## Background
Survey teams map lake beds, harbours and coastal waters from small open boats. They need a torpedo-shaped autonomous underwater vehicle that two people can carry, launch and recover by hand, and that images the bottom on both sides while it swims a programmed course.

## Goals
- Survey for 8 h at 1.3 m/s on one charge, and reach 2 m/s.
- Work down to 100 m, sealed to IP68.
- Come up unaided if the drive or supply fails, and float with its radio antennas and a light out of the water, in fresh water and at sea.
- Charge from the boat's 24 V supply and hand over data with the hull closed. The crew must be able to check that it is tight before a launch.
- Report a leak, and do not burst if a battery gives off gas.
- Keep the propeller's blade tips from touching boat or cradle.

## Constraints
- The hull is round and 147 mm across, to lie in the teams' cradles. Overall limits are 2.1 m long, 320 mm wide and 440 mm high.
- Mass ready to dive is at most 36 kg. Each lifting point takes an upward pull of 320 N.
- Supplied instruments:
  - two sonar arrays, 568 x 68 x 24 mm and 1.5 kg each, with an M10 x 1 cable stem and six M4 screw holes, looking 33° below the horizontal
  - two velocity-log heads, 52 mm across, facing down and tilted 20° fore and aft
  - an acoustic modem, 48 mm across, on an M16 x 1.5 stem
- It works in salt and fresh water from 0 to 30 °C, and lies in the sun on deck.
- 30 vehicles a year.
- Each may cost US$14,000 to make, with its share of tooling but without the supplied instruments.

---

## What the sea and two carriers ask

- **Pressure:** 1,025 × 9.81 × 100 m = 1.0 MPa.
- **Mass:** the vehicle must weigh almost what it displaces. At 147 mm across, each further 100 mm of hull adds 1.7 litres and so 1.7 kg. The 36 kg limit therefore caps the length. I settle on 1,909 mm, an estimated 32.3 litres and 32 kg.
- **Energy:** I allow 75 W at 1.3 m/s, so 8 h needs 600 Wh. Eight 95 Wh packs give 760 Wh.
- **Fins:** at 2 m/s a fin of 6,500 mm² makes about 14 N at a lift coefficient near 1.

## Choices that shape the vehicle

| Question | Chosen | Weighed against | Why the other loses |
|---|---|---|---|
| Diving | Slightly light, driven down by speed and fins | Ballast tank and pump | It pumps against 1.0 MPa, and surfacing then depends on power |
| Tubes | Aluminium, 147 x 138 | Wound carbon | It saves about 2.8 kg, which must go back in as ballast, and it costs more |
| Hull joints | Spigots with radial screws | Flanges with axial screws | Flanges inside the bore stop the tubes sliding over the racks |
| Fin drive | One servo per fin | One cross shaft per pair | The shaft would cross the propeller shaft, and a pair could not cancel roll |
| Propeller drive | Shaft through lip seals | Magnetic coupling | It costs more and needs room in a cone that ends 36 mm across |

## A hull that opens without unthreading its cables

A one-piece midsection carries the log, mast, modem, charge socket, vacuum port and switch. A coupling ring at each end holds an equipment rack, so either tube slides off while its rack stays.

Taken as endless, the tube buckles at 69,000/3.64 × (4.5/71.25)³ = 4.8 MPa. The joint sets the wall. The screws stand in a 141.4 mm land, which leaves 2.8 mm, and an M3 countersink takes 1.8 mm of that. Hoop stress there is 1.0 × 73.5/2.8 = 26 MPa. The land is wider than the 140 mm seal bore, so the O-rings on the aluminium spigots pass the screw holes untouched. Each spigot has two rings.

The acetal nose swells in sun and water, so its spigot has 0.5 mm of play on the diameter. Its grooves are shallower, as it draws back from the tube in cold water and at depth: 2.62 mm cord in 1.9 mm is 27% squeeze.

## Pushing 30 N through a sealed shaft

The motor gives 0.5 N m at 2,000 rpm, or 105 W. I estimate 30 N of thrust at 2 m/s, which is 60 W of useful work. That covers a drag coefficient of 30/(2,050 Pa × 0.017 m²) = 0.86 on the hull's frontal area.

Two 608 bearings and two lip seals sit in a cartridge that comes out forward. The sea pushes this cartridge off its seat: 707 mm² × 1.0 MPa plus thrust is 0.74 kN, or 185 N on each of four M3 screws. That is 37 MPa in the screw.

A ring 140 mm across surrounds the 110 mm propeller. It is a guard, with over 4 mm round the tips.

## Four fins and their torque

The centre of lift lies about 14 mm ahead of the stock, so 14 N asks for 0.20 N m. The servo is rated 0.45 N m, which leaves 0.25 N m for seal friction. In bending, 14 N × 40 mm on the 7.95 mm stock gives 11 MPa. Propeller torque needs 0.5/(4 × 0.10 m) = 1.25 N from each fin to stop roll.

## Holes the sea keeps shut

Port covers, mast foot and array stems all seat inward under pressure. One port carries a relief valve that opens at 0.2 bar. The mast's wires end on a glass-sealed header in its foot, so a broken mast does not flood the hull. The arrays stand 2 mm off the hull on bonded saddles, and a handle's clamp band runs underneath.

## Pieces at 30 a year

No family but the propeller justifies a mould. All four fins are one shape.

| Pieces | Material | Process | What it asks of the shape |
|---|---|---|---|
| Tubes | Aluminium 6061-T6 | Sawn extrusion, bores milled and ground | 1 mm a side to clean up the seal bores |
| Midsection, tail cone, rings, cartridge, glands | 6061-T6 | Turned, milled, hard anodised | Bores step down from the open ends |
| Saddles, handle stops, rails, port bosses, mast foot, motor mount | 6061-T6 | Milled | Reached from few sides |
| Nose and cap | Acetal | Turned | Play for swelling |
| Fins, mast shell, ring, handles | PA12 | Sintered | Free curves |
| Servo carrier, tray discs, cradle | Acetal | Milled | Plain plates and pockets |
| Trays, battery decks | Aluminium 5052-H32 | Laser and bend | Open channels |
| Shafts, stocks, inserts | Stainless 316 | Turned | Round; shafts and stocks with milled flats |
| Struts, trim weights | 316 | Laser; struts bent | Flat blanks |
| Propeller | Phosphor bronze | Investment cast | Blades that do not overlap |

I buy the packs, servos, motor, driver, 48 V converter, computer, bearings, seals, clamp bands and zincs.

## Cables, building and service

The battery trunk runs to port and the signal trunk mostly to starboard, tied to anchors in the rack discs. The four cables to the tail lie in loops that reach it 150 mm astern, where its board stands 92 mm clear of the tube.

1. Fit out the midsection and screw in the two rings.
2. Bolt on the racks and lay the harnesses.
3. Slide on the tubes. Both already carry their handle stops, bonded to unpainted pads, and the forward one its arrays.
4. Plug in and close the tail, plug in the arrays, and close the nose.
5. Clamp on handles and rails, test under vacuum, and trim in a tank.

## Check against the brief

- **8 h at 1.3 m/s:** to be tested; 760/75 = 10.1 h if 75 W holds.
- **2 m/s:** to be tested; thrust and drag are estimates.
- **100 m, IP68, 0 to 30 °C:** to be tested under pressure, cold. The plain tube has 4.8 times in hand against buckling, or 2.7 times where the extrusion's bore is at its widest. There the port seats leave only 0.95 mm of wall, not 1.7 mm: 1.0 × 73.5/0.95 = 77 MPa of hoop stress, which the holes multiply. That peak has to be worked out, and the bore's tolerance tightened if it nears yield.
- **Surfacing, antennas and light clear:** to be tested in the tank. It should float 3 N light; at sea, 15 more trim weights keep that.
- **Charging, data and tightness check with the hull closed:** met, by a vacuum port and one socket with Ethernet and 5 A at 24 V, of which charging takes 4 A. Charging takes at least 6.6 Ah/0.63 A = 10.5 h.
- **Leak report:** missed at a steep pitch, where water can gather beyond the probes; met in level trim, with a probe under each rack, 3 mm above the tube's floor. Before release, each rack needs a probe at both ends and the tail cone one of its own, which the model does not have yet. Their inputs on the boards, and their leads past the discs and across the tail's service loops, have to be worked out.
- **Battery gas:** to be tested; the valve's flow is unproven, and has to be sized for the gas of a failing pack.
- **Blade tips guarded:** met; the ring clears them by over 4 mm and reaches past them fore and aft.
- **Size:** met, 1,909 x 290 x 397 mm against 2,100 x 320 x 440 mm, on a 147 mm hull.
- **Mass:** not shown; I estimate 32 kg, or 33 kg with sea trim, which is under a tenth below 36 kg. The pieces have to be weighed before release.
- **320 N on a lifting point:** to be tested. The handle's arch sees 320 N × 214 mm/4 over 980 mm³, or 17 MPa. Along the hull the bands hold by friction alone, so a stop bonded to the tube inside each leg keeps a handle from slipping and dropping 32 kg when the vehicle hangs steeply by it. One stop takes it all: 320 N/520 mm² = 0.6 MPa of shear in its bond, and 320 N × 5 mm/2,110 mm³ = 0.8 MPa of pull at the bond's end if the leg bears high on it. Structural epoxy holds over 10 MPa when new; what salt water leaves of that is part of the test.
- **Instruments:** met, at 33° and 20°.
- **Salt water:** to be tested over a season; anodising, paint on the tubes and zincs protect the hull.
- **Sun on deck:** not shown. Warming by 0.5/(140 × 0.000087) = 41 K takes up the nose's play, and less does once it is wet. How hot the black nose and the packs get is still to be calculated; a white nose or more play would help the joint.
- **US$14,000:** not costed; pieces, labour and the share of tooling must be priced first. Extruded tubes, sintered nylon, one fin shape and lip seals serve it.

One hazard stays open: a dead servo lets its fin go hard over, because the lift acts ahead of the stock. The fins must move over 14 mm aft on their stocks, which is not in the model yet.

I accept these weak spots:

- It cannot hover.
- The centre of gravity is an estimated 7 mm below the centre of buoyancy, so the fins must hold roll.
- Changing packs is workshop work.

design.py (build123d, millimetres) builds the pieces and their assembly, and ends with product, the parts list, where each made piece names the folder of its shop programs. Its other words: bodies: what moves as one, the first standing still; joins: how the copies of a body hold; joints: a tree, each at 0 in the pose drawn; order: each copy with the way it comes from, and how far; show: about six seconds of the product at work; stands: false if it is held, hung or bolted down; yearly: how many are made in a year; spec: the ratings, loads, sizes and flows of such a product; drives: what moves each axis; balances: it walks, flies, swims or balances; harnesses: wires and cables with their ends, holds and runs, cut to length. Part 1 of 4:

FILE: design.py
"""Portable survey AUV with a 147 mm hull: four fins, a shrouded propeller, side-scan sonar, velocity log and mast."""
from math import acos, atan2, cos, degrees, hypot, pi, radians, sin, sqrt, tan

from build123d import *


# A station is a distance aft of the nose tip. A clock angle runs from the top (0) over starboard (90).
# A profile lists (along, radius) from its forward or upper end; a third number is the radius of the arc that ends there, + anticlockwise.


def stepped(steps, end, edge=0.4, inside=False, ends=(True, True)):
    """Profile of a stepped shaft or bore from (start, diameter) pairs, with its open corners chamfered."""
    way, points = -1 if inside else 1, []
    for i, (start, d) in enumerate(steps):
        stop = steps[i + 1][0] if i + 1 < len(steps) else end
        first = min(edge, way * (d - steps[i - 1][1]) / 4) if i else edge * ends[0]
        last = min(edge, way * (d - steps[i + 1][1]) / 4) if i + 1 < len(steps) else edge * ends[1]
        points += [(start, d / 2 - way * first), (start - first, d / 2)] if first > 0 else [(start, d / 2)]
        points += [(stop + last, d / 2), (stop, d / 2 - way * last)] if last > 0 else [(stop, d / 2)]
    return points


def backward(profile):
    """The same profile from its other end."""
    arcs = [(), *((-p[2],) if len(p) > 2 else () for p in profile[:0:-1])]
    return [(*p[:2], *arc) for p, arc in zip(profile[::-1], arcs)]


def mirrored(profile, about=0):
    """A profile of straight stretches, as it lies on the far side of a cross plane."""
    return [(2 * about - x, r) for x, r in profile[::-1]]


def hull_socket(r, land, depth):
    """From the seam inward. The screws stand in a wider land, so the O-rings pass their holes untouched."""
    wide = r + LEAD_IN_DROP
    return [(0, wide + 0.2), (-0.4, wide), (-land, wide), (-land - LEAD_IN, r), (-depth, r)]


def hull_spigot(r, land, length):
    step = 0.3 - land
    return [(0, r + LEAD_IN_DROP), (step, r + LEAD_IN_DROP), (step - LEAD_IN, r), (LEAD_IN - length, r), (-length, r - LEAD_IN_DROP)]


def at(station, y=0, z=0):
    return Pos(-station, y, AXIS_HEIGHT + z)


def radial(x, clock, r, side=0):
    """A place on the hull, its z pointing outward."""
    return Rot(clock, 0, 0) * Pos(x, side, r)


def circle_of(d, count, first=0):
    return [(d / 2 * cos(radians(first + 360 * i / count)), d / 2 * sin(radians(first + 360 * i / count))) for i in range(count)]


def corners_of(length, width, x=0):
    return [(x + i * length / 2, j * width / 2) for i, j in ((1, 1), (-1, 1), (-1, -1), (1, -1))]


FORWARD = Location(Plane.YZ)  # a disc's z along the hull, its y upward
AFT = Location(Plane(origin=(0, 0, 0), x_dir=(0, -1, 0), z_dir=(-1, 0, 0)))
OVER = Rot(180, 0, 0)
UP = (Align.CENTER, Align.CENTER, Align.MIN)
DOWN = (Align.CENTER, Align.CENTER, Align.MAX)

# Threads and seals
UNF_7_16, UNF_1_2, UNF_PITCH = 11.11, 12.7, 1.27
PITCH = {2: 0.4, 3: 0.5, 4: 0.7, 5: 0.8, UNF_1_2: UNF_PITCH}
CLEAR = {2: 2.4, 3: 3.4, 4: 4.5, 5: 5.3}
SINK = {2: 4.68, 3: 6.92, 4: 9.16}  # ISO 10642 heads lie SUNK below the surface
SUNK = 0.1
RUN_OUT = 1.8  # pitches drilled beyond a thread
EDGE_BREAK = 0.25
FACE_RING, FACE_GROOVE, FACE_GROOVE_DEPTH = (20, 2), (19.3, 24.7), 1.5
PORT_CORD, PORT_SEAT_DEPTH, PORT_SEAT_EXTRA = 1.5, 1.15, 3.9  # O-ring under a screwed-in head
THIN_GROOVE = 2  # width of a face groove for the same cord

# Hull
AXIS_HEIGHT = 145
HULL_R = 73.5
NOSE_SEAM, MID_FRONT, MID_BACK, TAIL_SEAM = 146, 920, 1150, 1665
TUBE_BORE_R = 69  # as extruded, 136.5 to 139.5 across with ovality: the seal bores clean up and the rack discs pass
SOCKET_R, SPIGOT_PLAY, SPIGOT_LENGTH, SCREW_LAND = 70, 0.04, 35, 13  # 140 H8/f7 in the tube's own wall
SPIGOT_R = SOCKET_R - SPIGOT_PLAY
LEAD_IN, LEAD_IN_DROP = 2.6, 0.7  # 15 degrees
HULL_RING, GLAND_DEPTH, GROOVE_WIDTH, GROOVES_AT = (135, 2.62), 2.15, 3.3, (20, 27.5)
SPIGOT_GROOVES = [(x, GROOVE_WIDTH, SOCKET_R - GLAND_DEPTH) for x in GROOVES_AT]
TUBE_SPIGOT = mirrored(hull_spigot(SPIGOT_R, SCREW_LAND, SPIGOT_LENGTH))
TUBE_SOCKET = [*hull_socket(SOCKET_R, SCREW_LAND, SPIGOT_LENGTH + 1), (-SPIGOT_LENGTH - 5, TUBE_BORE_R)]
JOINT_CLOCKS = range(0, 360, 30)
END_ROW, MID_ROW = 10, 7  # screw rows from their seams
JOINT_THREAD = {3: 6, 4: 7.8}
PRY_CLOCKS, PRY_WIDTH, PRY_DEPTH = (345, 165), 10, 1.5  # notches in the tubes' ends for levering a joint open
FORWARD_TUBE_LENGTH, AFT_TUBE_LENGTH = MID_FRONT - NOSE_SEAM, TAIL_SEAM - MID_BACK
FORWARD_TUBE_ROWS = (-END_ROW, MID_ROW - FORWARD_TUBE_LENGTH)
AFT_TUBE_ROWS = (-MID_ROW, END_ROW - AFT_TUBE_LENGTH)

# Coupling ring: its long spigot enters the tube, its short one the midsection
MID_SOCKET_R, MID_LAND, SHORT_SPIGOT, MID_RING = 67.5, 10.3, 29, (130, 2.62)
MID_GROOVES = [(x, GROOVE_WIDTH, MID_SOCKET_R - GLAND_DEPTH) for x in (-16, -22.5)]
RING_OUTSIDE = TUBE_SPIGOT + hull_spigot(MID_SOCKET_R - SPIGOT_PLAY, MID_LAND, SHORT_SPIGOT)
RING_STEP = -11.5  # the ring is thick only where screws enter it
RING_INSIDE = stepped([(SPIGOT_LENGTH, 117), (0, 113), (RING_STEP, 124)], -SHORT_SPIGOT, 1, inside=True)
MID_SCREWS = {4: range(60, 420, 60), 3: range(30, 390, 60)}
RACK_BOLT_R, RACK_BOLT_CLOCKS, RACK_THREAD = 63, (65, 115, 245, 295), 11.2

# Nose: three tangent arcs, with the cap's seam at the end of the first
NOSE_RADII, NOSE_ANGLES = (265, 145), (17, 42)
CAP_SEAM = (NOSE_RADII[0] * sin(radians(NOSE_ANGLES[0])), HULL_R - NOSE_RADII[0] * (1 - cos(radians(NOSE_ANGLES[0]))))
CAP_KNEE = (NOSE_RADII[1] * (sin(radians(NOSE_ANGLES[1])) - sin(radians(NOSE_ANGLES[0]))), CAP_SEAM[1] - NOSE_RADII[1] * (cos(radians(NOSE_ANGLES[0])) - cos(radians(NOSE_ANGLES[1]))))
TIP_RADIUS = CAP_KNEE[1] / cos(radians(NOSE_ANGLES[1]))
CAP_LENGTH = CAP_KNEE[0] + TIP_RADIUS * (1 - sin(radians(NOSE_ANGLES[1])))
CAP_THREAD, CAP_PITCH, CAP_STUD, CAP_SOCKET, CAP_RELIEF = 60, 2, 18, 24, 3.3
CAP_OUTSIDE = [(CAP_LENGTH, 0), (*CAP_KNEE, TIP_RADIUS), (0, CAP_SEAM[1], NOSE_RADII[1]), *stepped([(0, CAP_THREAD)], -CAP_STUD, 1.5, ends=(False, True))]
CAP_HOLLOW = [(50, 0), (50, 16), (44, 22, 6), (0.5 - CAP_STUD, 22), (-CAP_STUD, 22.5)]  # dry behind the O-ring
CAP_RING, CAP_SEAL_BORE, CAP_SEAL_LENGTH = (56, 2.62), 60.4, 5  # the ring lies in the thread's relief
NOSE_SPIGOT_R, ACETAL_GLAND_DEPTH = SOCKET_R - 0.25, 2.05  # room for the acetal to grow in sun and water
CAP_GROOVES = [(-CAP_RELIEF / 2, CAP_RELIEF, CAP_SEAL_BORE / 2 - ACETAL_GLAND_DEPTH)]
NOSE_GLAND_DEPTH, NOSE_GROOVE_WIDTH = 1.9, 3.8  # ISO 3601-2 width; shallow, as the acetal draws back from the tube in cold water and at depth
NOSE_GROOVES = [(-x, NOSE_GROOVE_WIDTH, SOCKET_R - NOSE_GLAND_DEPTH) for x in GROOVES_AT]
NOSE_OUTSIDE = [CAP_SEAM, (0, HULL_R, NOSE_RADII[0]), *hull_spigot(NOSE_SPIGOT_R, SCREW_LAND, SPIGOT_LENGTH)]
NOSE_SEAL = stepped([(CAP_SEAM[0], CAP_SEAL_BORE)], CAP_SEAM[0] - CAP_SEAL_LENGTH, 0.7, True, (True, False))
NOSE_SOCKET = [*NOSE_SEAL, (NOSE_SEAL[-1][0], CAP_THREAD / 2), (CAP_SEAM[0] - CAP_SOCKET, CAP_THREAD / 2), (CAP_SEAM[0] - CAP_SOCKET, 0)]
NOSE_HOLLOW = [(39, 0), (39, 46), (27, 58, 12), (1 - SPIGOT_LENGTH, 58), (-SPIGOT_LENGTH, 59)]
NOSE_THREAD = 8
TOW_HOLE, TOW_X, TOW_Z = 8, 58, 57
TOW_MOUTH, TOW_HALF = 12, 23  # counterbores take the feather edges off
TOW_SEATS = [radial(TOW_X, 90 * side, TOW_HALF, TOW_Z * side) for side in (1, -1)]

# Midsection
MID_LENGTH = MID_BACK - MID_FRONT
MID_STOCK_BORE = 60
MID_OUTSIDE = stepped([(0, 2 * HULL_R)], -MID_LENGTH)
MID_SOCKET_DEPTH = SHORT_SPIGOT + 0.5
MID_SOCKET = [*hull_socket(MID_SOCKET_R, MID_LAND, MID_SOCKET_DEPTH), (-MID_SOCKET_DEPTH, MID_STOCK_BORE / 2)]
MID_RECESS_R, MID_RECESS_DEPTH = 58, 68  # the floor ends behind the velocity log
MID_AFT_SOCKET = mirrored([*MID_SOCKET[:-1], (-MID_SOCKET_DEPTH, MID_RECESS_R), (-MID_RECESS_DEPTH, MID_RECESS_R), (-MID_RECESS_DEPTH, MID_STOCK_BORE / 2)], -MID_LENGTH / 2)
MID_INSIDE = MID_SOCKET + MID_AFT_SOCKET
MID_SEAM = (-21, 0.5, HULL_R - 0.4)
MID_SEAM_LIPS = [[(MID_SEAM[0] + way * (MID_SEAM[1] / 2 + out), HULL_R - EDGE_BREAK + out) for out in (0, 2 * EDGE_BREAK)] for way in (1, -1)]
FLANK_LINE_Z, FLANK_LINE_D, FLANK_LINE_DEPTH = -6, 2, 0.3
FLANK_LINE_Y = sqrt(HULL_R**2 - FLANK_LINE_Z**2) - FLANK_LINE_DEPTH
CAVITY_R, CAVITY_FLANK_R, CAVITY_FLANK_Y, CAVITY_FLOOR, CAVITY_CORNER = 60, 40, 25, -35, 16
TOP_FLAT, TOP_FLAT_FROM, TOP_FLAT_TO = 69, -35, -153
NOTCH_X, NOTCH_Z, NOTCH_SLOPE, NOTCH_ROUND = -97, -49, 20, 15
DVL_D, DVL_HEIGHT, DVL_ALONG, DVL_LEAD_HOLE, DVL_SCREW_SEAT = 52, 10, 33, 9, 4
DVL_SCREWS = circle_of(43, 4, 45)
DVL_SEATS = [Pos(NOTCH_X, 0, NOTCH_Z) * Rot(0, way * NOTCH_SLOPE, 0) * Pos(way * DVL_ALONG, 0, DVL_HEIGHT) * OVER for way in (1, -1)]
MAST_SEAT, MAST_BORE, MAST_SCREWS = Pos(-65, 0, TOP_FLAT), 16, corners_of(24, 36)
MODEM_SEAT, MODEM_D, MODEM_HEIGHT, MODEM_THREAD, MODEM_STEM = Pos(-127, 0, TOP_FLAT), 48, 68, (16, 1.5), 10
ELBOW_SEAT, ELBOW_FLANGE, ELBOW_FLANGE_HEIGHT, ELBOW_SCREWS = radial(-66, 45, 70), 42, 4, circle_of(35, 6, 30)
ELBOW_HEIGHT, ELBOW_WIDTH, ELBOW_BACK, ELBOW_NOSE_X, ELBOW_ROUND = 28, 25, -12, 2, 8
ELBOW_BORE, ELBOW_BORE_X = 16, 3  # the socket's leads leave its stem's end and turn down in this bore
DVL_POCKET, ELBOW_SPOT = DVL_D + 0.4, ELBOW_FLANGE + 0.6
DVL_THREAD, MAST_THREAD, ELBOW_THREAD, ELBOW_BORE_DEPTH = 7, 7.2, 6.8, 23
DVL_STEM, SWITCH_STEM, DEPTH_STEM, CHARGE_STEM, CHARGE_THREAD = 16, 14, 9, 8, 12
CHARGE_PORT = Pos(ELBOW_BACK, 0, 16) * AFT
VACUUM_PORT, SWITCH_PORT, PORT_SPOT = radial(-168, -20, 72), radial(-168, -55, 72), 22  # port side

# Mast: a section is (height, nose, tail, half width, where the taper starts, half width at the tail)
MAST_LEAN = tan(radians(4))
MAST_NECK, MAST_HEAD, MAST_TOP, MAST_HALF = 141, 157, 183, 14
MAST_FOOT = (38, 45, 6)
MAST_STEM = [(h, 28 - h * MAST_LEAN, -30 - h * MAST_LEAN, MAST_HALF, -10 - h * MAST_LEAN, 4) for h in (MAST_FOOT[2], MAST_NECK)]
MAST_HEADS = [(h, 18, -65, 19, -34, 7) for h in (MAST_HEAD, MAST_TOP)]
MAST_FLARE = [(144, 0.04), (146.5, 0.2), (149, 0.5), (151.5, 0.8), (154, 0.96)]  # the blend under the head: height, and how much of the way from stem to head
MAST_BLEND = [MAST_STEM[1], *((h, *(a + share * (b - a) for a, b in zip(MAST_STEM[1][1:], MAST_HEADS[0][1:]))) for h, share in MAST_FLARE), MAST_HEADS[0]]
MAST_TENON, TENON_CORNER, BOND = (32, 18, 34), 8, 0.2
TENON_TOP = MAST_FOOT[2] + MAST_TENON[2]
FOOT_NECK, FOOT_BORE, FOOT_STEP = 10, 13, 4  # 13 H7; the sea presses the header on to this step
FOOT_MOUTH = [(TENON_TOP, FOOT_BORE / 2 + LEAD_IN_DROP), (TENON_TOP - LEAD_IN_DROP / tan(radians(30)), FOOT_BORE / 2)]
HEADER_D, HEADER_LENGTH, HEADER_CONTACTS = FOOT_BORE - 0.05, 14, 2.5  # the contacts stand this far from its axis
HEADER_RING, HEADER_GROOVES = (10.5, PORT_CORD), [(z, THIN_GROOVE, FOOT_BORE / 2 - PORT_SEAT_DEPTH) for z in (4.5, 9.5)]
MAST_LID, MAST_ROOM, MAST_ROOM_X = (60, 29, 5), (54, 24, 19), -17
ANTENNA, ANTENNA_FLOOR = (50, 22, 14), MAST_TOP - MAST_LID[2] - MAST_ROOM[2]
WINDOW, LIGHT_BOARD, LIGHT_DEPTH, LIGHT_SLOT = (17, 29, 3), (14, 26, 1), 5.5, (16, 16)
MAST_DUCT = (18, 13.5)  # oval, so that the light boards' seats keep a wall of 1.75 behind them
LAMPS, LAMP_RESISTOR, LAMP_ROOM = corners_of(6, 17), (0, 4), (4.6, 2.2, 1)
LIGHTS = [Pos(-3, 0, 115) * Rot(0, -4, 0) * Rot(0, 0, turn) * Rot(90, 0, 0) * Pos(0, 0, MAST_HALF) for turn in (0, 180)]
FILL_PLUG = Pos(-31, -7.1, 103) * Rot(0, 0, -26.5) * Rot(90, 0, 0)
FILL_PLUG_SIZE = (7, 3)

# Round ports on the forward tube: each cover lies on a spot face and is screwed through the wall to a boss inside
PORT_PLACES = [radial(NOSE_SEAM - 225, clock, 0) for clock in (55, 0)]
PORT_D, PORT_TOP, PORT_SCREWS = 40, 73, circle_of(29, 8)
PORT_FLOOR, PORT_FACE, PORT_RING = 70.7, PORT_D + 0.3, (34, PORT_CORD)
PORT_HUB, PORT_HOLE, BOSS_BOTTOM = 20, 20.5, 62
SCREW_RING, SCREW_GROOVE, SEALED_HOLE = (3, 0.8), (5, 0.6), 3.2  # under the head of a self-sealing screw
VALVE_HEAD, VALVE_SEAT, VALVE_THREAD, VALVE_STEM = (16, 2.5), 71, (10, 1), 12
VENT_RING, VENT_RING_SEAT = (4, 1), (6.6, 0.75)

# Side-scan arrays on saddles that are bonded to unpainted pads; each array's stem is a bulkhead fitting in the tube's wall
ARRAY_STATION, ARRAY_LENGTH, ARRAY_WIDTH, ARRAY_CLOCK = 473, 568, 68, 123
ARRAY_BACK, ARRAY_HEIGHT, ARRAY_CORNER, ARRAY_EDGE, ARRAY_END_BLEND, ARRAY_BEVEL = 75.5, 24, 28, 7, 20, (26, 11)
ARRAY_SCREWS, ARRAY_SCREW_SEAT = [(x, y) for x in (253, 0, -253) for y in (23, -23)], 15.6
STEM_X, STEM_COLLAR, STEM_SEAT, STEM_END, STEM_THREAD, STEM_HOLE, STEM_RING = 260, 18, 72.8, 60, (10, 1), 10.2, (12, PORT_CORD)
STEM_SPOT, STEM_WASHER, STEM_NUT_SEAT = STEM_COLLAR + 0.5, 20, TUBE_BORE_R - 2.5
STEM_PLACES = {side: radial(NOSE_SEAM - ARRAY_STATION + STEM_X, side * ARRAY_CLOCK, 0) for side in (1, -1)}
SADDLE_SETBACK = 1.5  # the second band runs under the arrays' aft tips, behind the short saddles
LONG_SADDLE, SHORT_SADDLE, SADDLE_R = (-61, ARRAY_LENGTH / 2), (SADDLE_SETBACK - ARRAY_LENGTH / 2, -208), HULL_R + BOND
SADDLE_BEVEL = [(LONG_SADDLE[0] + 9, 12), (LONG_SADDLE[0], 1.5)]  # the long saddle's aft end, as (along, depth under the array)

# Anodes. Their seats, the joint screws' threads and countersinks and the stems' spot faces are masked, so all sections are one conductor.
ANODE, ANODE_THREAD = (16, 7, 3), 6
ANODE_SEATS = {side: Pos(-221, side * ARRAY_WIDTH / 2, -3.8) * Rot(-90 * side, 0, 0) for side in (1, -1)}
HULL_ANODE, HULL_ANODE_CORE, HULL_ANODE_SPOT, HULL_ANODE_THREAD = (30, 8), 4, 30.6, 7.2
MID_ANODE_SEAT, TAIL_ANODE_SEAT = radial(-183, 215, 69.5), radial(-55, 225, 63.5)  # low on the port side

# Handles, band clamps and trim rails
HANDLE_STATIONS, BAND_SPACING, BAND_WIDTH, BAND_THICK, BAND_LIFT = (655, 1421), 214, 11, 0.8, 77
FIRST_WORM_CLOCK = -75  # the first band runs under the arrays: its worm lies on the port flank with the hexagon up
HANDLE_LENGTH, HANDLE_WIDTH, HANDLE_TOP, HANDLE_UNDER, HANDLE_GAP = 264, 22, 125, 107.5, 184
HANDLE_SHOULDER, HANDLE_CROOK, HANDLE_TOE = (100, 102), (84, 93), 77
HANDLE_STOP, HANDLE_STOP_TOP, HANDLE_STOP_PLAY = (24, 22, 10), 80, 1  # bonded to unpainted pads inside the legs, so that no handle slips along the hull
HANDLE_STOP_STATIONS = [s + way * ((HANDLE_GAP - HANDLE_STOP[0]) / 2 - HANDLE_STOP_PLAY) for s in HANDLE_STATIONS for way in (-1, 1)]
RAIL_WIDTH, RAIL_HEIGHT, RAIL_BOTTOM, RAIL_PITCH, RAIL_NOTCH = 30, 10, 82, 25, 13
RAILS = {"forward": (390, 805), "aft": (1188, 1598)}
BAND_STATIONS = [s + way * BAND_SPACING / 2 for s in HANDLE_STATIONS for way in (-1, 1)]
RAIL_NOTCHES = {k: [a - s for s in BAND_STATIONS if a < s < b] for k, (a, b) in RAILS.items()}
RAIL_HOLES = {k: [x for x in range(-20, a - b, -RAIL_PITCH) if all(abs(x - n) > 11 for n in RAIL_NOTCHES[k])] for k, (a, b) in RAILS.items()}
RAIL_BEVEL, RAIL_STEP = (17, 4.5), (12, 4)  # length and depth, at a rail's forward end and at the aft rail's aft end
WEIGHT, WEIGHT_PLACES = (48, 28, 6), {"forward": (0, 2, 4, 6), "aft": (5, 7)}
# As drawn it floats 3 N light in fresh water. The rails' 14 places take two weights each on M4x18 screws: 15 more give the same at sea.
WEIGHT_STATIONS = [RAILS[k][0] + 20 + (n + 0.5) * RAIL_PITCH for k, row in WEIGHT_PLACES.items() for n in row]

# Tail cone, from the seam
CONE_LENGTH, CONE_END_R, CONE_RADIUS = 182, 18, 370
MOUNT_STEP, CARRIER_STEP, CARTRIDGE_STEP = -35, -68, -120
TAIL_OUTSIDE = [*TUBE_SPIGOT, (0, HULL_R - EDGE_BREAK), (-EDGE_BREAK, HULL_R), (-CONE_LENGTH, CONE_END_R, CONE_RADIUS)]
TAIL_STEPS = stepped([(SPIGOT_LENGTH, 129), (14.5, 122), (-8, 118), (MOUNT_STEP, 103), (CARRIER_STEP, 88)], CARTRIDGE_STEP, 0.8, True, (True, False))
SEAL_BORE_R, TEST_PORT_X, UNDERCUT_R, UNDERCUT_HALF = 15, -135, 15.8, 2.4  # the test port ends in an undercut, which the sea-side O-ring passes unsqueezed
UNDERCUT = [(TEST_PORT_X + UNDERCUT_HALF + LEAD_IN, SEAL_BORE_R), (TEST_PORT_X + UNDERCUT_HALF, UNDERCUT_R)]
SEAL_BORE = [(CARTRIDGE_STEP, UNDERCUT_R), (CARTRIDGE_STEP - LEAD_IN, SEAL_BORE_R), *UNDERCUT, *mirrored(UNDERCUT, TEST_PORT_X), (0.8 - CONE_LENGTH, SEAL_BORE_R), (-CONE_LENGTH, UNDERCUT_R)]
TAIL_INSIDE = TAIL_STEPS + SEAL_BORE
TAIL_STAND_OFF = 150  # the tail is plugged and unplugged this far astern, with its board 92 clear of the tube
MOUNT_SCREWS, CARRIER_SCREWS, CARTRIDGE_SCREWS = circle_of(111, 4, 45), circle_of(95.5, 4, 45), circle_of(41, 4, 45)
TAIL_THREAD, STRUT_THREAD = 7.5, 6
DEPTH_PORT, DEPTH_THREAD, DEPTH_SPOT = radial(-19, 30, 66), (8, 1), 15
TEST_PORT, TEST_SPOT, TEST_DEPTH = radial(TEST_PORT_X, 71, 39.5), 8.2, 27

# Fins and their drives; heights are from the hull's axis
FIN_X = -97
FIN_CLOCKS = {"top": 0, "starboard": 90, "bottom": 180, "port": 270}
FIN_RANGE = 30
FIN_ROOT, FIN_TIP, FIN_HEEL, FIN_TOE = 63.5, AXIS_HEIGHT, 47, 70
FIN_TRAILING, FIN_TIP_LEADING, FIN_SWEEP, FIN_THICK, FIN_EDGE = -46, 19, 19.5, 0.17, 1.4
GLAND_D, GLAND_TOP, GLAND_SEAT, GLAND_END, GLAND_THREAD, GLAND_SPOT = 24, 63, 52, 45, (16, 1), 24.6
GLAND_FLOOR, GLAND_PINS, GLAND_PIN = 60.5, circle_of(19, 2), (2.5, 4)
GLAND_OUTSIDE = stepped([(GLAND_TOP, GLAND_D), (GLAND_SEAT, GLAND_THREAD[0])], GLAND_END, 0.6)
GLAND_INSIDE = stepped([(GLAND_TOP, 13.5), (GLAND_FLOOR, 10)], GLAND_END, 0.3, inside=True)
GLAND_GROOVES = [(GLAND_SEAT - PORT_SEAT_DEPTH - 0.75, 1.5, 7.35)]  # thread relief, below a land for the O-ring
BUSH = (8, 10.03, 13, 4, 1)  # bore, outside, flange, length, flange height
SEAL_ROOM, STOCK_RING = 1.7, (7.8, 1.2)
SPACER_LENGTH = GLAND_FLOOR - GLAND_END - 2 * (BUSH[3] + SEAL_ROOM)
SPACER_OUTSIDE, SPACER_INSIDE = stepped([(SPACER_LENGTH, 9.9)], 0, 0), stepped([(SPACER_LENGTH, 8.2)], 0, 0, True)
STOCK_D, STOCK_TOP, STOCK_END, STOCK_FLAT, STOCK_FLAT_SPAN = 7.95, 81, 39.3, 3.3, (68, 78)
COUPLER_SLOT, TANG_PLAY = 3, 0.06
TANG, TANG_TOP, STOCK_CLIP, CLIP_GROOVE = COUPLER_SLOT - TANG_PLAY, 41.6, 43.2, 0.75
# Tang and clip groove lie on a pilot that passes the greased O-rings (7.6 inside, as fitted) untouched; a cone then opens them (ISO 3601-2).
STOCK_PILOT_D, STOCK_PILOT_TOP, STOCK_LEAD_ANGLE = 7.3, STOCK_CLIP + CLIP_GROOVE, 15
STOCK_LEAD_IN = (STOCK_D - STOCK_PILOT_D) / 2 / tan(radians(STOCK_LEAD_ANGLE))
STOCK_BODY = stepped([(STOCK_TOP, STOCK_D), (FIN_ROOT, 12), (GLAND_FLOOR + BUSH[4], STOCK_D)], STOCK_PILOT_TOP + STOCK_LEAD_IN, 0.3, ends=(True, False))
STOCK_OUTSIDE = STOCK_BODY + stepped([(STOCK_PILOT_TOP, STOCK_PILOT_D)], STOCK_END, 0.3, ends=(False, True))
STOCK_GROOVES = [(STOCK_CLIP + CLIP_GROOVE / 2, CLIP_GROOVE, 3)]  # DIN 6799 size 6, for shafts of 7 to 9
INSERT_D, INSERT_LENGTH, FIN_SCREW, FIN_SCREW_Z, SET_SCREW_LENGTH = 12, 18, 3, 73, 4
INSERT_OUTSIDE, INSERT_INSIDE = stepped([(INSERT_LENGTH, INSERT_D)], 0), stepped([(INSERT_LENGTH, BUSH[0])], 0, 0.3, True, (False, True))
SERVO, SERVO_BOTTOM, SERVO_X, SERVO_TAB, SERVO_HOLES = (35, 15, 26), 8, 10, 26.5, 40
GROMMET_D, GROMMET_WAIST, GROMMET_LIP, GROMMET_HEIGHT = 4.8, 3.6, 0.8, 3  # each servo floats on its two grommets and centres on the stock
SERVO_GROMMETS = [Pos(SERVO_X + way * SERVO_HOLES / 2, 0, SERVO_TAB) for way in (1, -1)]
SPLINE_TEETH, SPLINE_D, SPLINE_ROOT, SPLINE_PLAY, SPLINE_TOP, SPLINE_THREAD = 25, 5.9, 5.4, 0.02, 37.5, 5.5  # the 25T servo spline
COUPLER_D, COUPLER_TOP, COUPLER_END, COUPLER_SLOT_FLOOR = 13, 41.4, 34.3, 39.1
COUPLER_KNEE, COUPLER_FLARE, BROACH_RELIEF = 3.8, 12, (6.2, 0.7)
COUPLER_OUTSIDE = stepped([(COUPLER_TOP, COUPLER_D)], COUPLER_END, 0.2, ends=(False, True))
COUPLER_INSIDE = stepped([(COUPLER_TOP, CLEAR[2]), (SPLINE_TOP, BROACH_RELIEF[0]), (SPLINE_TOP - BROACH_RELIEF[1], SPLINE_ROOT)], COUPLER_END, 0, True)
COUPLER_SCREW = Pos(0, 0, COUPLER_SLOT_FLOOR)  # the servo's centre screw, under the tang
CARRIER_LENGTH, CARRIER_EAR, CARRIER_EAR_WIDTH, CARRIER_REACH, CARRIER_BORE, CARRIER_CORNER = 42.5, 5, 12, 51.4, 24, 4
SERVO_POCKET, SERVO_CORNER, SERVO_THREAD = (35.6, 15.5, 19), 2.5, 7

# Propeller drive
MOUNT_D, MOUNT_THICK, MOUNT_LEAD_HOLES, MOUNT_LEAD_HOLE = 117.8, 6, circle_of(78, 4), 16
MOTOR_SIDE, MOTOR_LENGTH, MOTOR_PILOT, MOTOR_SCREWS, MOTOR_SHAFT = 57, 76, 38.1, corners_of(47.14, 47.14), 21  # NEMA 23
MOTOR_FACE, MOUNT_BORE = MOUNT_STEP + MOUNT_THICK, MOTOR_PILOT + 0.05
COUPLING_D, COUPLING_HUB, COUPLING_GAP, COUPLING_BORE, SHAFT_FLAT = 14, 7, 8, 6.35, 2.7  # a size 7 jaw coupling: its halves plug together as the motor goes in
COUPLING_X, JAW_ANGLE, JAW_BORE = MOTOR_FACE - MOTOR_SHAFT - COUPLING_GAP / 2, 50, 7
COUPLING_HUBS = [Pos(COUPLING_X, 0, 0) * side * Pos(0, 0, COUPLING_GAP / 2) for side in (FORWARD, AFT)]
COUPLING_SCREW = Pos(0, SHAFT_FLAT, COUPLING_HUB / 2) * Rot(-90, 0, 0)
FRONT_BEARING, AFT_BEARING, BEARING_WIDTH = -115, -165, 7  # 608
CARTRIDGE_END, CARTRIDGE_FLANGE, CARTRIDGE_D = -192, 50, 29.95
CARTRIDGE_RELIEF = (-174, 17)
LIP_SEALS, LIP_SEAL_WIDTH = {16: -176, 18: -182}, 5
SEAL_CLIP_X, SEAL_CLIP_D, SEAL_CLIP_GROOVE = LIP_SEALS[18] - LIP_SEAL_WIDTH - 0.2, 19, 1.1  # DIN 472 size 18
CARTRIDGE_OUTSIDE = [*stepped([(FRONT_BEARING, CARTRIDGE_FLANGE), (CARTRIDGE_STEP, CARTRIDGE_D)], -186, ends=(True, False)), (CARTRIDGE_END, 11.5)]
BEARING_BORE = stepped([(FRONT_BEARING, 22), (AFT_BEARING - BEARING_WIDTH, CARTRIDGE_RELIEF[1])], CARTRIDGE_RELIEF[0], 0.5, True, (True, False))
CARTRIDGE_INSIDE = BEARING_BORE + stepped([(CARTRIDGE_RELIEF[0], 12), *((x, d) for d, x in LIP_SEALS.items())], CARTRIDGE_END, 0.5, True, (False, True))
CARTRIDGE_RING, CARTRIDGE_GROOVES = (26.5, 2), [(x, 2.65, 13.45) for x in (-127, -176)]
BEARING_SPACER_LENGTH = FRONT_BEARING - BEARING_WIDTH - AFT_BEARING
BEARING_SPACER_OUTSIDE, BEARING_SPACER_INSIDE = stepped([(BEARING_SPACER_LENGTH, 21.9)], 0, 0.3), stepped([(BEARING_SPACER_LENGTH, 18)], 0, 0, True)
RETAINER_THICK, RETAINER_BORE = 2, 17
HUB_FRONT, HUB_LENGTH, HUB_D, HUB_SEAT = -194, 22, 20, 15  # the floor of the hub's bore is clamped on the shaft's shoulder
SHAFT_D, SHAFT_FRONT, SHAFT_END, SHAFT_FLAT_LENGTH, NUT_THREAD = 8, COUPLING_X - COUPLING_GAP / 2, -231, 6.5, 5
WASHER_THICK, NUT_HEIGHT, SHAFT_ANODE = 1, 6.2, (14, 16, 10)  # the anode is a cap behind the nut: diameter, length, thread
DRIVE_PIN, DRIVE_SLOT, DRIVE_SLOT_DEPTH = (3, 16), 3.2, 4.5
DRIVE_PIN_X, DRIVE_PIN_HOLE, HUB_BORE = HUB_FRONT - 2.5, DRIVE_PIN[0] - 0.02, SHAFT_D + 0.03
SHAFT_SHOULDER_END = AFT_BEARING + 0.5  # the aft bearing floats
NUT_THREAD_FROM = HUB_FRONT - HUB_SEAT
SHAFT_OUTSIDE = stepped([(SHAFT_FRONT, COUPLING_BORE), (SHAFT_FRONT - COUPLING_HUB, SHAFT_D), (FRONT_BEARING - BEARING_WIDTH, 10), (SHAFT_SHOULDER_END, SHAFT_D), (NUT_THREAD_FROM, NUT_THREAD)], SHAFT_END)
SHAFT_GROOVES = [(FRONT_BEARING + 0.475, 0.95, 3.5), (NUT_THREAD_FROM - 1, 2, 1.95)]  # DIN 6799 size 7; thread relief
BLADE_PITCH, BLADE_COUNT = 105, 3  # 30 N for 0.5 N m at 2000 rpm and 2 m/s
BLADE = [(7, 3.4, 6), (18, 8.5, 5), (30, 11.5, 3.6), (41, 11.5, 2.9), (49, 9, 2.4), (55, 4.5, 2)]  # radius, half width, thickness along the shaft
BLADE_EDGE, BLADE_FILLET = 1.4, 0.8

# Shroud and struts
SHROUD_FRONT, SHROUD_LENGTH = -191, 53
SHROUD_SECTION = [(0, 68.2), (-2.5, 70, 2), (-SHROUD_LENGTH, 61.5, 260), (-SHROUD_LENGTH, 59.5), (-28, 59.5), (-1, 66.6, 75), (0, 68.2, 2)]
STRUT_CLOCKS = range(45, 405, 90)
STRUT_FRONT, STRUT_SPAN, STRUT_SEAT, STRUT_THICK, STRUT_WIDTH, STRUT_PAD, STRUT_SCREWS = -93, 116, 55.5, 3, 8, (12, 22), (6.5, -6.5)
STRUT_BEND, STRUT_BEND_R, STRUT_FLAT, STRUT_PLAY = 4, 3, 18, 1
STRUT_RISE = (STRUT_SPAN - 2 * STRUT_FLAT) * tan(radians(STRUT_BEND))
SHROUD_SEAT = STRUT_SEAT + STRUT_RISE + STRUT_THICK
SHROUD_SCREW_SEAT = SHROUD_SEAT + 2.8

# Racks; heights are from the hull's axis
TRAY_FLOOR, TRAY_THICK, TRAY_WIDTH, TRAY_RIM = -39, 3, 88, -18
TRAYS = {"forward": (192, MID_FRONT - SPIGOT_LENGTH), "aft": (MID_BACK + SPIGOT_LENGTH, 1626)}
DRAIN, DRAINS = 44, [(TRAYS["aft"][0] - s, 0) for s in (1227, 1277, 1327, 1591)]  # lightening and drain holes in the aft tray's floor
FORWARD_RIMS, TONGUE_WIDTH = (228, 866), 64  # beyond its rims the forward tray's floor goes on as two tongues
GUSSET_SLOPE, EAR_HALF, EAR_REACH, EAR_CORNER = (800, 864), 32.5, 62.5, 8  # its rims rise to gussets, whose ears lie under the rack bolts
DISC_R, DISC_THICK, DISC_WINDOW_R, DISC_BAR, DISC_PLAY, CRADLE_TOP = 67.75, 10, 55, (-14, 0), 0.3, 8
LIMBER_R, LIMBER_DEPTH = 14, 5  # a notch under each disc lets bilge water run to the leak probes
DISC_SCREWS, DISC_SCREW_SEAT, DISC_SCREW_BORE = (24, -24), -51, 6.5
ANCHOR_PIN, ANCHOR_REACH, ANCHOR_GRIP, ANCHOR_BARB, ANCHOR_RECESS = 4, 5, 7, 0.4, 6
TURNED_DISC = 4  # it faces aft, away from its ring
ANCHOR_SEATS = {f"rim {i}": Rot(0, 0, clock) * Pos(0, DISC_WINDOW_R + ANCHOR_REACH) * Rot(0, 0, 180) for i, clock in enumerate(range(-36, 37, 18), 1)}
ANCHOR_SEATS |= {f"bar {i}": Pos(y, DISC_BAR[1] - ANCHOR_REACH) for i, y in enumerate(range(42, -43, -14), 1)}
TIES = [(number, f"{kind} {lane}") for number, kind, lanes in ((1, "rim", (2, 4)), (2, "rim", (1, 3, 5)), (3, "rim", range(1, 6)), (4, "rim", range(1, 5)), (4, "bar", (2, 4, 5, 6, 7)), (5, "bar", (3, 5))) for lane in lanes]
DISC_STATIONS, CRADLE_STATIONS = (298, 589, 880, 1190, 1473), (1621,)
EAR_STATION = DISC_STATIONS[2] - DISC_THICK / 2
PACK, PACK_PITCH, STACK_STATIONS = (280, 19.6, 58), 20, (734.5, 443.5)
PACK_SIDES = [(i - 1.5) * PACK_PITCH for i in range(4)]
PAD, PAD_SQUEEZED, LOWER_PADS, UPPER_PADS = (24, 74, 4), 3, (110, 0, -110), (43, -62)
SIDE_PAD = (240, 14, 1.6)  # between the packs and the tray's rims, over the deck screws
PACK_BOTTOM = TRAY_FLOOR + PAD_SQUEEZED
PACK_LEAD = (122, 0, PACK[2] + 3)
DECK_SPAN, DECK_THICK, DECK_FOOT, DECK_SCREWS, DECK_SCREW_Z = (-115, 88), 2, -32, (70, -97), -25
DECK_HOLE, DECK_HOLES, DECK_HOLE_Z = 28, range(-91, 65, 31), -1  # lightening holes in the flanges
DECK_TOP = PACK_BOTTOM + PACK[2] + PAD_SQUEEZED + DECK_THICK
STANDOFF_LENGTH, STANDOFF_HOLE, LUG = 8, 4.2, 3
BOARD_THICK, BOARD_CORNER, BOARD_HOLE = 1.6, 3, 3.2
BATTERY_BOARD, BATTERY_BOARD_X, BATTERY_BOARD_HOLES = (84, 80), 36, corners_of(52, 68, -11)
POWER_BOARD, POWER_BOARD_STATION, POWER_BOARD_HOLES = (116, 76), 1302, corners_of(106, 52)
TRUNK_OUTLET, TRUNK_INLETS, PACK_SOCKET_X = (-32, 20.5), [(38.5, 29.5), (18, 29.5)], 35.5
MEGA_FIT_PEG, NANO_FIT_PEG = 3, 1.7  # these sockets' pegs take the pull of the plug; the holes lie as in their Molex patterns
OUTLET_PEGS = [(TRUNK_OUTLET[0] - 3, TRUNK_OUTLET[1])]
INLET_PEGS = [(x + way * 8, y + 2.3) for x, y in TRUNK_INLETS for way in (1, -1)]
PACK_PEGS = [(PACK_SOCKET_X + 2.5, y + way * 5) for y in PACK_SIDES for way in (1, -1)]
TAIL_BOARD, TAIL_BOARD_HOLES, TAIL_PILLAR = (75, 60), corners_of(66, 28), 85
DECK_UNITS, DECK_UNIT_X, DECK_THREAD = ("DVL electronics", "Network switch"), -68, 2
COMPUTER, COMPUTER_STATION, COMPUTER_HOLES = (100, 72), 1414, corners_of(92, 52)
SPREADER, PROCESSOR, GAP_PAD = (60, 40, 3), (25, 27, 1), 1.3
DRIVE_MODULE, DRIVE_X, DRIVE_LIFT = (51, 30, 1), -14, 4  # mSATA
DRIVE_SCREWS = [(DRIVE_X - 22.5, y) for y in (12, -12)]
PROBE, PROBE_STATIONS = (12, 6, 24), (275, 1455)  # each hangs under its tray to 3 above the tube's floor: aft, 40 cm3 of water reach it
DESICCANT, DESICCANT_STATIONS = (70, 36, 10), (STACK_STATIONS[1], 1525)

# Plugs by family: width a pin, further width, thickness, depth in the socket
PLUGS = {"JST XH": (2.5, 2.3, 5.7, 5), "JST PH": (2, 1.8, 4.5, 4.5), "JST GH": (1.25, 1.2, 4.2, 3), "JST VH": (3.96, 0, 8.5, 7), "XT60": (0, 15.5, 8.2, 8), "MR30": (0, 11.7, 5.5, 6), "SMA": (0, 8, 8, 4)}
XT60_PIN, XT60_PITCH = 3.5, 7.2
# Nets at the boards' sockets, pin by pin
PINS = {
    "battery": "CHG - GND VBAT", "shore": "+24V GND", "propulsion": "GND VMOT", "switch": "ON GND", "bus": "+5V GND SCL SDA LEAK ADDR", "lights": "+12V_MAST LAMP",
    "computer": "+12V_PC GND SCL SDA BUS_A BUS_B LOG_TX LOG_RX MODEM_TX MODEM_RX LAMP_ON LEAK", "log": "+12V_LOG GND LOG_TX LOG_RX", "payload": "+12V_SONAR GND +12V_HUB GND",
    "modem": "+12V_MODEM GND MODEM_TX MODEM_RX -", "tail": "+6V GND +5V GND BUS_A BUS_B", "driver": "SPEED ENABLE TACHO GND", "depth": "+5V GND SCL SDA -", "leak": "LEAK GND -",
    "pack": "GND T{n} SD{n} SC{n} PACK{n}",
}
# Cased units: size, screw pattern, station on a tray, and sockets in the top as (plug, x, y, turn)
UNITS = {
    "Compass": ((26, 36, 10), (18, 28), 209, {"bus": ("JST PH 4", 0, 0, 90)}),
    "Sonar electronics": ((62, 62, 36), (52, 52), 258, {"starboard": ("SMA", 16, -9, 0), "port": ("SMA", 16, 9, 0), "power": ("JST XH 2", -8, -18, 90), "net": ("JST GH 4", -8, 18, 90)}),
    "DVL electronics": ((64, 54, 12), (56, 46), None, {"host": ("JST GH 4", 14, -14, 90), "fore": ("JST GH 4", 14, 0, 90), "aft": ("JST GH 4", 14, 12, 90)}),
    "Network switch": ((64, 54, 9), (56, 46), None, {"computer": ("JST GH 4", -15, -22, 90), "shore": ("JST GH 4", -3, -22, 90), "power": ("JST GH 2", -15, -8, 90), "sonar": ("JST GH 4", 15, 6, 90)}),
    "48 V converter": ((38, 62, 16), (30, 52), 1502, {"in": ("XT60", 4, 12, 90), "out": ("JST VH 2", 0, -12, 90)}),
    "Motor driver": ((42, 62, 14), (34, 52), 1546, {"in": ("JST VH 2", 10, -12, 90), "phases": ("MR30", 10, 12, 90), "halls": ("JST PH 5", -8, 12, 90), "command": ("JST PH 4", -8, -12, 90)}),
}
UNIT_HOLES = {name: corners_of(*unit[1]) for name, unit in UNITS.items()}
MOTOR_HOOD, MOTOR_HOOD_AT = (16, 22, 20), (17, 38)
MOTOR_SOCKETS = {"phases": ("MR30", MOTOR_HOOD_AT[0], 35.5, 0), "halls": ("JST PH 5", MOTOR_HOOD_AT[0], 44, 0)}
COMPUTER_SOCKET_HEIGHT = 8
COMPUTER_SOCKETS = {"hub": ("JST PH 12", 43, 0, 90), "net": ("JST GH 4", 26, -26, 90), "satellite": ("SMA", -10, 27, 0), "wireless": ("SMA", -26, 27, 0)}

def tray_holes(which):
    """Tapped holes in the floor, standoff holes, and tapped holes in the rims, from the tray's forward end."""
    front, back = TRAYS[which]
    on_tray = lambda places: [(front - station + x, y) for station, holes in places if station and front <= station <= back for x, y in holes]
    tapped_holes = on_tray([(s, [(0, y) for y in DISC_SCREWS]) for s in DISC_STATIONS + CRADLE_STATIONS] + [(unit[2], UNIT_HOLES[name]) for name, unit in UNITS.items()])
    standoffs = on_tray([(POWER_BOARD_STATION, POWER_BOARD_HOLES), (COMPUTER_STATION, COMPUTER_HOLES)])
    return tapped_holes, standoffs, on_tray([(s, [(x, side) for x in DECK_SCREWS for side in (1, -1)]) for s in STACK_STATIONS])


def on_rim(x, side, out=0):
    return Pos(x, side * (TRAY_WIDTH / 2 + out), DECK_SCREW_Z) * Rot(-90 * side, 0, 0)


# ---------------------------------------------------------------- features


def sketch_of(points, plane=Plane.XY):
    """A closed sketch of lines and arcs."""
    with BuildSketch(plane) as sketch:
        with BuildLine():
            for a, b in zip(points, [*points[1:], points[0][:2]]):
                if len(b) > 2:
                    RadiusArc(a[:2], b[:2], -b[2])
                elif hypot(b[0] - a[0], b[1] - a[1]) > 1e-6:
                    Line(a[:2], b)
        make_face()
    return sketch.sketch


def turned(outside, inside=None, axis=Axis.X, grooves=()):
    """Revolves what lies between two profiles, and cuts grooves (middle, width, root radius) in its outside."""
    plane = Plane.XY if axis == Axis.X else Plane.ZX
    revolve(sketch_of(outside + backward(inside or [(outside[0][0], 0), (outside[-1][0], 0)]), plane), axis)
    for middle, width, root in grooves:
        a, b = middle - width / 2, middle + width / 2
        revolve(sketch_of([(a, root), (b, root), (b, root + 3), (a, root + 3)], plane), axis, mode=Mode.SUBTRACT)


def spots(points, z=0, on=Pos()):
    return [on * Pos(x, y, z) for x, y in points]


def drilled(places, d, depth, above=0):
    """Holes down the z of each place; with above, a counterbore or spot face over it."""
    with Locations(*[place * Pos(0, 0, above) for place in places]):
        Cylinder(d / 2, depth + above, align=DOWN, mode=Mode.SUBTRACT)


def formed_holes(places, profile):
    with BuildPart(mode=Mode.PRIVATE) as tool:
        turned(profile, axis=Axis.Z)
    with Locations(*places):
        add(tool.part, mode=Mode.SUBTRACT)


def tapped(places, d, depth):
    """Blind threads, with the tap drill's run-out and point."""
    core, end = (d - PITCH[d]) / 2, -depth - RUN_OUT * PITCH[d]
    formed_holes(places, [(0.01, d / 2), (-depth, d / 2), (-depth, core), (end, core), (end - 0.6 * core, 0)])


def countersunk(places, d, depth):
    formed_holes(places, [(0.1, SINK[d] / 2 + 0.1), ((CLEAR[d] - SINK[d]) / 2, CLEAR[d] / 2), (-depth, CLEAR[d] / 2)])


def sealed_port(places, thread, spot, depth):
    """A through thread under a spot face, with a seat for the O-ring."""
    if spot:
        drilled(places, spot, 0, above=12)
    drilled(places, thread + PORT_SEAT_EXTRA, PORT_SEAT_DEPTH)
    drilled(places, thread, depth)


def face_groove(places):
    with BuildSketch(*[Plane(place) for place in places]) as ring:
        Circle(FACE_GROOVE[1] / 2)
        Circle(FACE_GROOVE[0] / 2, mode=Mode.SUBTRACT)
    for place in places:
        extrude(Plane(place) * ring.sketch_local, amount=-FACE_GROOVE_DEPTH, mode=Mode.SUBTRACT)


def thin_groove(place, ring):
    """A face groove for an O-ring, which the sea presses against its inner wall."""
    with BuildSketch(Plane(place)) as groove:
        Circle(ring[0] / 2 + THIN_GROOVE)
        Circle(ring[0] / 2, mode=Mode.SUBTRACT)
    extrude(groove.sketch, amount=-PORT_SEAT_DEPTH, mode=Mode.SUBTRACT)


def land_screws(x, spigot_r, clocks=JOINT_CLOCKS):
    return [radial(x, clock, spigot_r + LEAD_IN_DROP) for clock in clocks]


def anode_seat(place):
    drilled([place], HULL_ANODE_SPOT, 0, above=12)
    tapped([place], 4, HULL_ANODE_THREAD)


def slab(size, corner, z=0, x=0, mode=Mode.ADD, on=Pos()):
    """A block with round upright corners that stands on z."""
    with BuildSketch(Plane(on * Pos(x, 0, z))) as sketch:
        RectangleRounded(size[0], size[1], corner)
    extrude(sketch.sketch, amount=size[2], mode=mode)


def along_hull(r, z=0, mode=Mode.SUBTRACT):
    """The hull's curve, as a long cylinder about x at height z."""
    with Locations((0, 0, z)):
        Cylinder(r, 1800, rotation=(90, 90, 0), mode=mode)


# ---------------------------------------------------------------- hull


def make_nose_cap():
    with BuildPart() as cap:
        turned(CAP_OUTSIDE, CAP_HOLLOW, grooves=CAP_GROOVES)
    return cap.part


def make_nose():
    with BuildPart() as nose:
        turned(NOSE_OUTSIDE, NOSE_SOCKET + NOSE_HOLLOW, grooves=NOSE_GROOVES)
        tapped(land_screws(-END_ROW, NOSE_SPIGOT_R), 3, NOSE_THREAD)
        drilled(TOW_SEATS[:1], TOW_HOLE, 2 * TOW_HALF)
        drilled(TOW_SEATS, TOW_MOUTH, 0, above=30)
    return nose.part


def hull_tube(length, rows):
    turned([(0, HULL_R), (-length, HULL_R)], TUBE_SOCKET + mirrored(TUBE_SOCKET, -length / 2))
    countersunk([radial(x, clock, HULL_R) for x in rows for clock in JOINT_CLOCKS], 3, 6)
    for notch in (radial(x, clock, TUBE_BORE_R) for x in (0, -length) for clock in PRY_CLOCKS):
        slab((2 * PRY_DEPTH, PRY_WIDTH, 5), 1.25, mode=Mode.SUBTRACT, on=notch)


def make_forward_tube():
    ports = [place * Pos(0, 0, PORT_FLOOR) for place in PORT_PLACES]
    stems = [place * Pos(0, 0, STEM_SEAT) for place in STEM_PLACES.values()]
    with BuildPart() as tube:
        hull_tube(FORWARD_TUBE_LENGTH, FORWARD_TUBE_ROWS)
        drilled(ports, PORT_FACE, 0, above=4)
        drilled(ports, PORT_HOLE, 5)
        drilled([p for port in ports for p in spots(PORT_SCREWS, on=port)], CLEAR[3], 5)
        drilled(stems, STEM_SPOT, 0, above=2)
        drilled(stems, STEM_HOLE, 5)
    return tube.part


def make_aft_tube():
    with BuildPart() as tube:
        hull_tube(AFT_TUBE_LENGTH, AFT_TUBE_ROWS)
    return tube.part


def rack_bolts():
    return [(-RACK_BOLT_R * sin(radians(clock)), RACK_BOLT_R * cos(radians(clock))) for clock in RACK_BOLT_CLOCKS]


def make_coupling_ring():
    with BuildPart() as ring:
        turned(RING_OUTSIDE, RING_INSIDE, grooves=SPIGOT_GROOVES + MID_GROOVES)
        tapped(land_screws(MID_ROW, SPIGOT_R), 3, JOINT_THREAD[3])
        for d, clocks in MID_SCREWS.items():
            tapped(land_screws(-MID_ROW, MID_SOCKET_R - SPIGOT_PLAY, clocks), d, JOINT_THREAD[d])
        tapped(spots(rack_bolts(), SPIGOT_LENGTH, FORWARD), 4, RACK_THREAD)
    return ring.part


def cavity_sketch():
    lean = acos((CAVITY_R - CAVITY_FLANK_R) / CAVITY_FLANK_Y)
    y0, z0, y1, z1 = CAVITY_R * cos(lean), CAVITY_R * sin(lean), CAVITY_FLANK_Y + CAVITY_FLANK_R * cos(lean), CAVITY_FLANK_R * sin(lean)
    half = [(y1, -z1), (y1, z1, CAVITY_FLANK_R), (y0, z0), (-y0, z0, CAVITY_R)]
    with BuildSketch() as room:
        add(sketch_of(half + [(-y, -z, *arc) for y, z, *arc in half]))
        with Locations((0, CAVITY_FLOOR)):
            Rectangle(2 * HULL_R, HULL_R, align=(Align.CENTER, Align.MAX), mode=Mode.SUBTRACT)
        fillet(room.vertices().group_by(Axis.Y)[0], CAVITY_CORNER)
    return room.sketch


def notch_profile(off=0, reach=80):
    """The vee in which the velocity log's transducers look down, as (x, z), or a line off it."""
    c, s = cos(radians(NOTCH_SLOPE)), sin(radians(NOTCH_SLOPE))
    apex, radius = NOTCH_Z - off / c, max(NOTCH_ROUND - off, 1)
    blend = radius * s / c
    return [(NOTCH_X + reach * c, apex - reach * s), (NOTCH_X + blend * c, apex - blend * s), (NOTCH_X - blend * c, apex - blend * s, radius), (NOTCH_X - reach * c, apex - reach * s)]


def mid_screws(d):
    return [radial(x, clock, HULL_R) for x in (-MID_ROW, MID_ROW - MID_LENGTH) for clock in MID_SCREWS[d]]


def make_midsection():
    with BuildPart() as mid:
        turned(MID_OUTSIDE, MID_INSIDE, grooves=[MID_SEAM])
        revolve(sketch_of(MID_SEAM_LIPS[0] + backward(MID_SEAM_LIPS[1])), Axis.X, mode=Mode.SUBTRACT)
        extrude(Plane.YZ * cavity_sketch(), amount=-MID_LENGTH, mode=Mode.SUBTRACT)
        for d in MID_SCREWS:
            countersunk(mid_screws(d), d, 8)
        drilled(spots([(y, FLANK_LINE_Z) for y in (FLANK_LINE_Y + FLANK_LINE_D / 2, -FLANK_LINE_Y - FLANK_LINE_D / 2)], MID_SEAM[0], FORWARD), FLANK_LINE_D, MID_LENGTH)
        # velocity log
        extrude(sketch_of(notch_profile(), Plane.XZ), amount=HULL_R, both=True, mode=Mode.SUBTRACT)
        drilled(DVL_SEATS, DVL_POCKET, 0, above=DVL_HEIGHT + 1)
        drilled(DVL_SEATS, DVL_LEAD_HOLE, 22)
        tapped([p for seat in DVL_SEATS for p in spots(DVL_SCREWS, on=seat)], 3, DVL_THREAD)
        # mast and modem
        with Locations(((TOP_FLAT_FROM + TOP_FLAT_TO) / 2, 0, TOP_FLAT)):
            Box(TOP_FLAT_FROM - TOP_FLAT_TO, HULL_R, 10, align=UP, mode=Mode.SUBTRACT)
        drilled([MAST_SEAT], MAST_BORE, 14)
        tapped(spots(MAST_SCREWS, on=MAST_SEAT), 4, MAST_THREAD)
        drilled([MODEM_SEAT], MODEM_THREAD[0], 14)
        # charge socket, vacuum port and switch
        drilled([ELBOW_SEAT], ELBOW_SPOT, 0, above=5)
        drilled([ELBOW_SEAT * Pos(ELBOW_BORE_X, 0, 0)], ELBOW_BORE, 14)
        tapped(spots(ELBOW_SCREWS, on=ELBOW_SEAT), 3, ELBOW_THREAD)
        sealed_port([VACUUM_PORT, SWITCH_PORT], UNF_7_16, PORT_SPOT, 15)
        face_groove([*DVL_SEATS, MAST_SEAT, MODEM_SEAT, ELBOW_SEAT * Pos(ELBOW_BORE_X, 0, 0)])
        anode_seat(MID_ANODE_SEAT)
    return mid.part


def elbow_outline(out=0):
    half = ELBOW_WIDTH / 2 + out
    return [(ELBOW_BACK, -half), (ELBOW_NOSE_X, -half), (ELBOW_NOSE_X + half, 0, half), (ELBOW_NOSE_X, half, half), (ELBOW_BACK, half)]


def make_socket_elbow():
    with BuildPart() as elbow:
        extrude(sketch_of(elbow_outline()), amount=ELBOW_HEIGHT)
        fillet(elbow.edges().group_by(Axis.Z)[-1].sort_by(Axis.X)[1:], ELBOW_ROUND)
        Cylinder(ELBOW_FLANGE / 2, ELBOW_FLANGE_HEIGHT, align=UP)
        drilled(spots(ELBOW_SCREWS, ELBOW_FLANGE_HEIGHT), CLEAR[3], ELBOW_FLANGE_HEIGHT)
        drilled([Pos(ELBOW_BORE_X, 0, 0) * OVER], ELBOW_BORE, ELBOW_BORE_DEPTH)
        sealed_port([CHARGE_PORT], UNF_1_2, 0, CHARGE_THREAD)  # 1/2-20 UNF bulkhead socket
        tapped([CHARGE_PORT], UNF_1_2, CHARGE_THREAD)
    return elbow.part


def mast_section(height, nose, tail, half, taper, tail_half):
    with BuildSketch(Plane.XY.offset(height)) as section:
        add(sketch_of([(tail, -tail_half), (taper, -half), (nose - half, -half), (nose, 0, half), (nose - half, half, half), (taper, half), (tail, tail_half)]))
        fillet(section.vertices().group_by(Axis.X)[0], tail_half)
    return section.sketch


def foot_sketch():
    with BuildSketch() as plan:
        RectangleRounded(*MAST_FOOT[:2], 7)
        add(mast_section(0, *MAST_STEM[0][1:]))
        fillet([v for v in plan.vertices() if abs(abs(v.X) - MAST_FOOT[0] / 2) < 0.01 and abs(v.Y) < MAST_HALF], 3.5)
    return plan.sketch


def make_mast_foot():
    """With the glass-sealed header in its bore it closes the hull, should the mast flood or break: no wire runs through."""
    with BuildPart() as foot:
        extrude(foot_sketch(), amount=MAST_FOOT[2])
        slab(MAST_TENON, TENON_CORNER, MAST_FOOT[2])
        drilled([Pos(0, 0, TENON_TOP)], FOOT_NECK, TENON_TOP)
        formed_holes([Pos()], [*FOOT_MOUTH, (FOOT_STEP, FOOT_BORE / 2)])
        drilled(spots(MAST_SCREWS, MAST_FOOT[2]), CLEAR[4], MAST_FOOT[2])
    return foot.part


def mast_hollows(mode):
    """The antennas' room with a gutter for the resin, the cable duct and the lights' pockets."""
    slab(MAST_ROOM, 8, ANTENNA_FLOOR, MAST_ROOM_X, mode)
    slab((MAST_ROOM[0] - 1, 7, 3), 3, ANTENNA_FLOOR - 3, MAST_ROOM_X, mode)
    with BuildSketch(Plane((-TENON_TOP * MAST_LEAN, 0, TENON_TOP))) as duct:
        SlotOverall(*MAST_DUCT)
    extrude(duct.sketch, amount=MAST_HEAD + 10 - TENON_TOP, dir=(-MAST_LEAN, 0, 1), mode=mode)
    for light in LIGHTS:
        slab((LIGHT_BOARD[0] + 0.5, LIGHT_BOARD[1] + 0.5, LIGHT_DEPTH - WINDOW[2]), 3, -LIGHT_DEPTH, mode=mode, on=light)
        slab((*LIGHT_SLOT, MAST_HALF - WINDOW[2]), 3, -MAST_HALF, mode=mode, on=light)
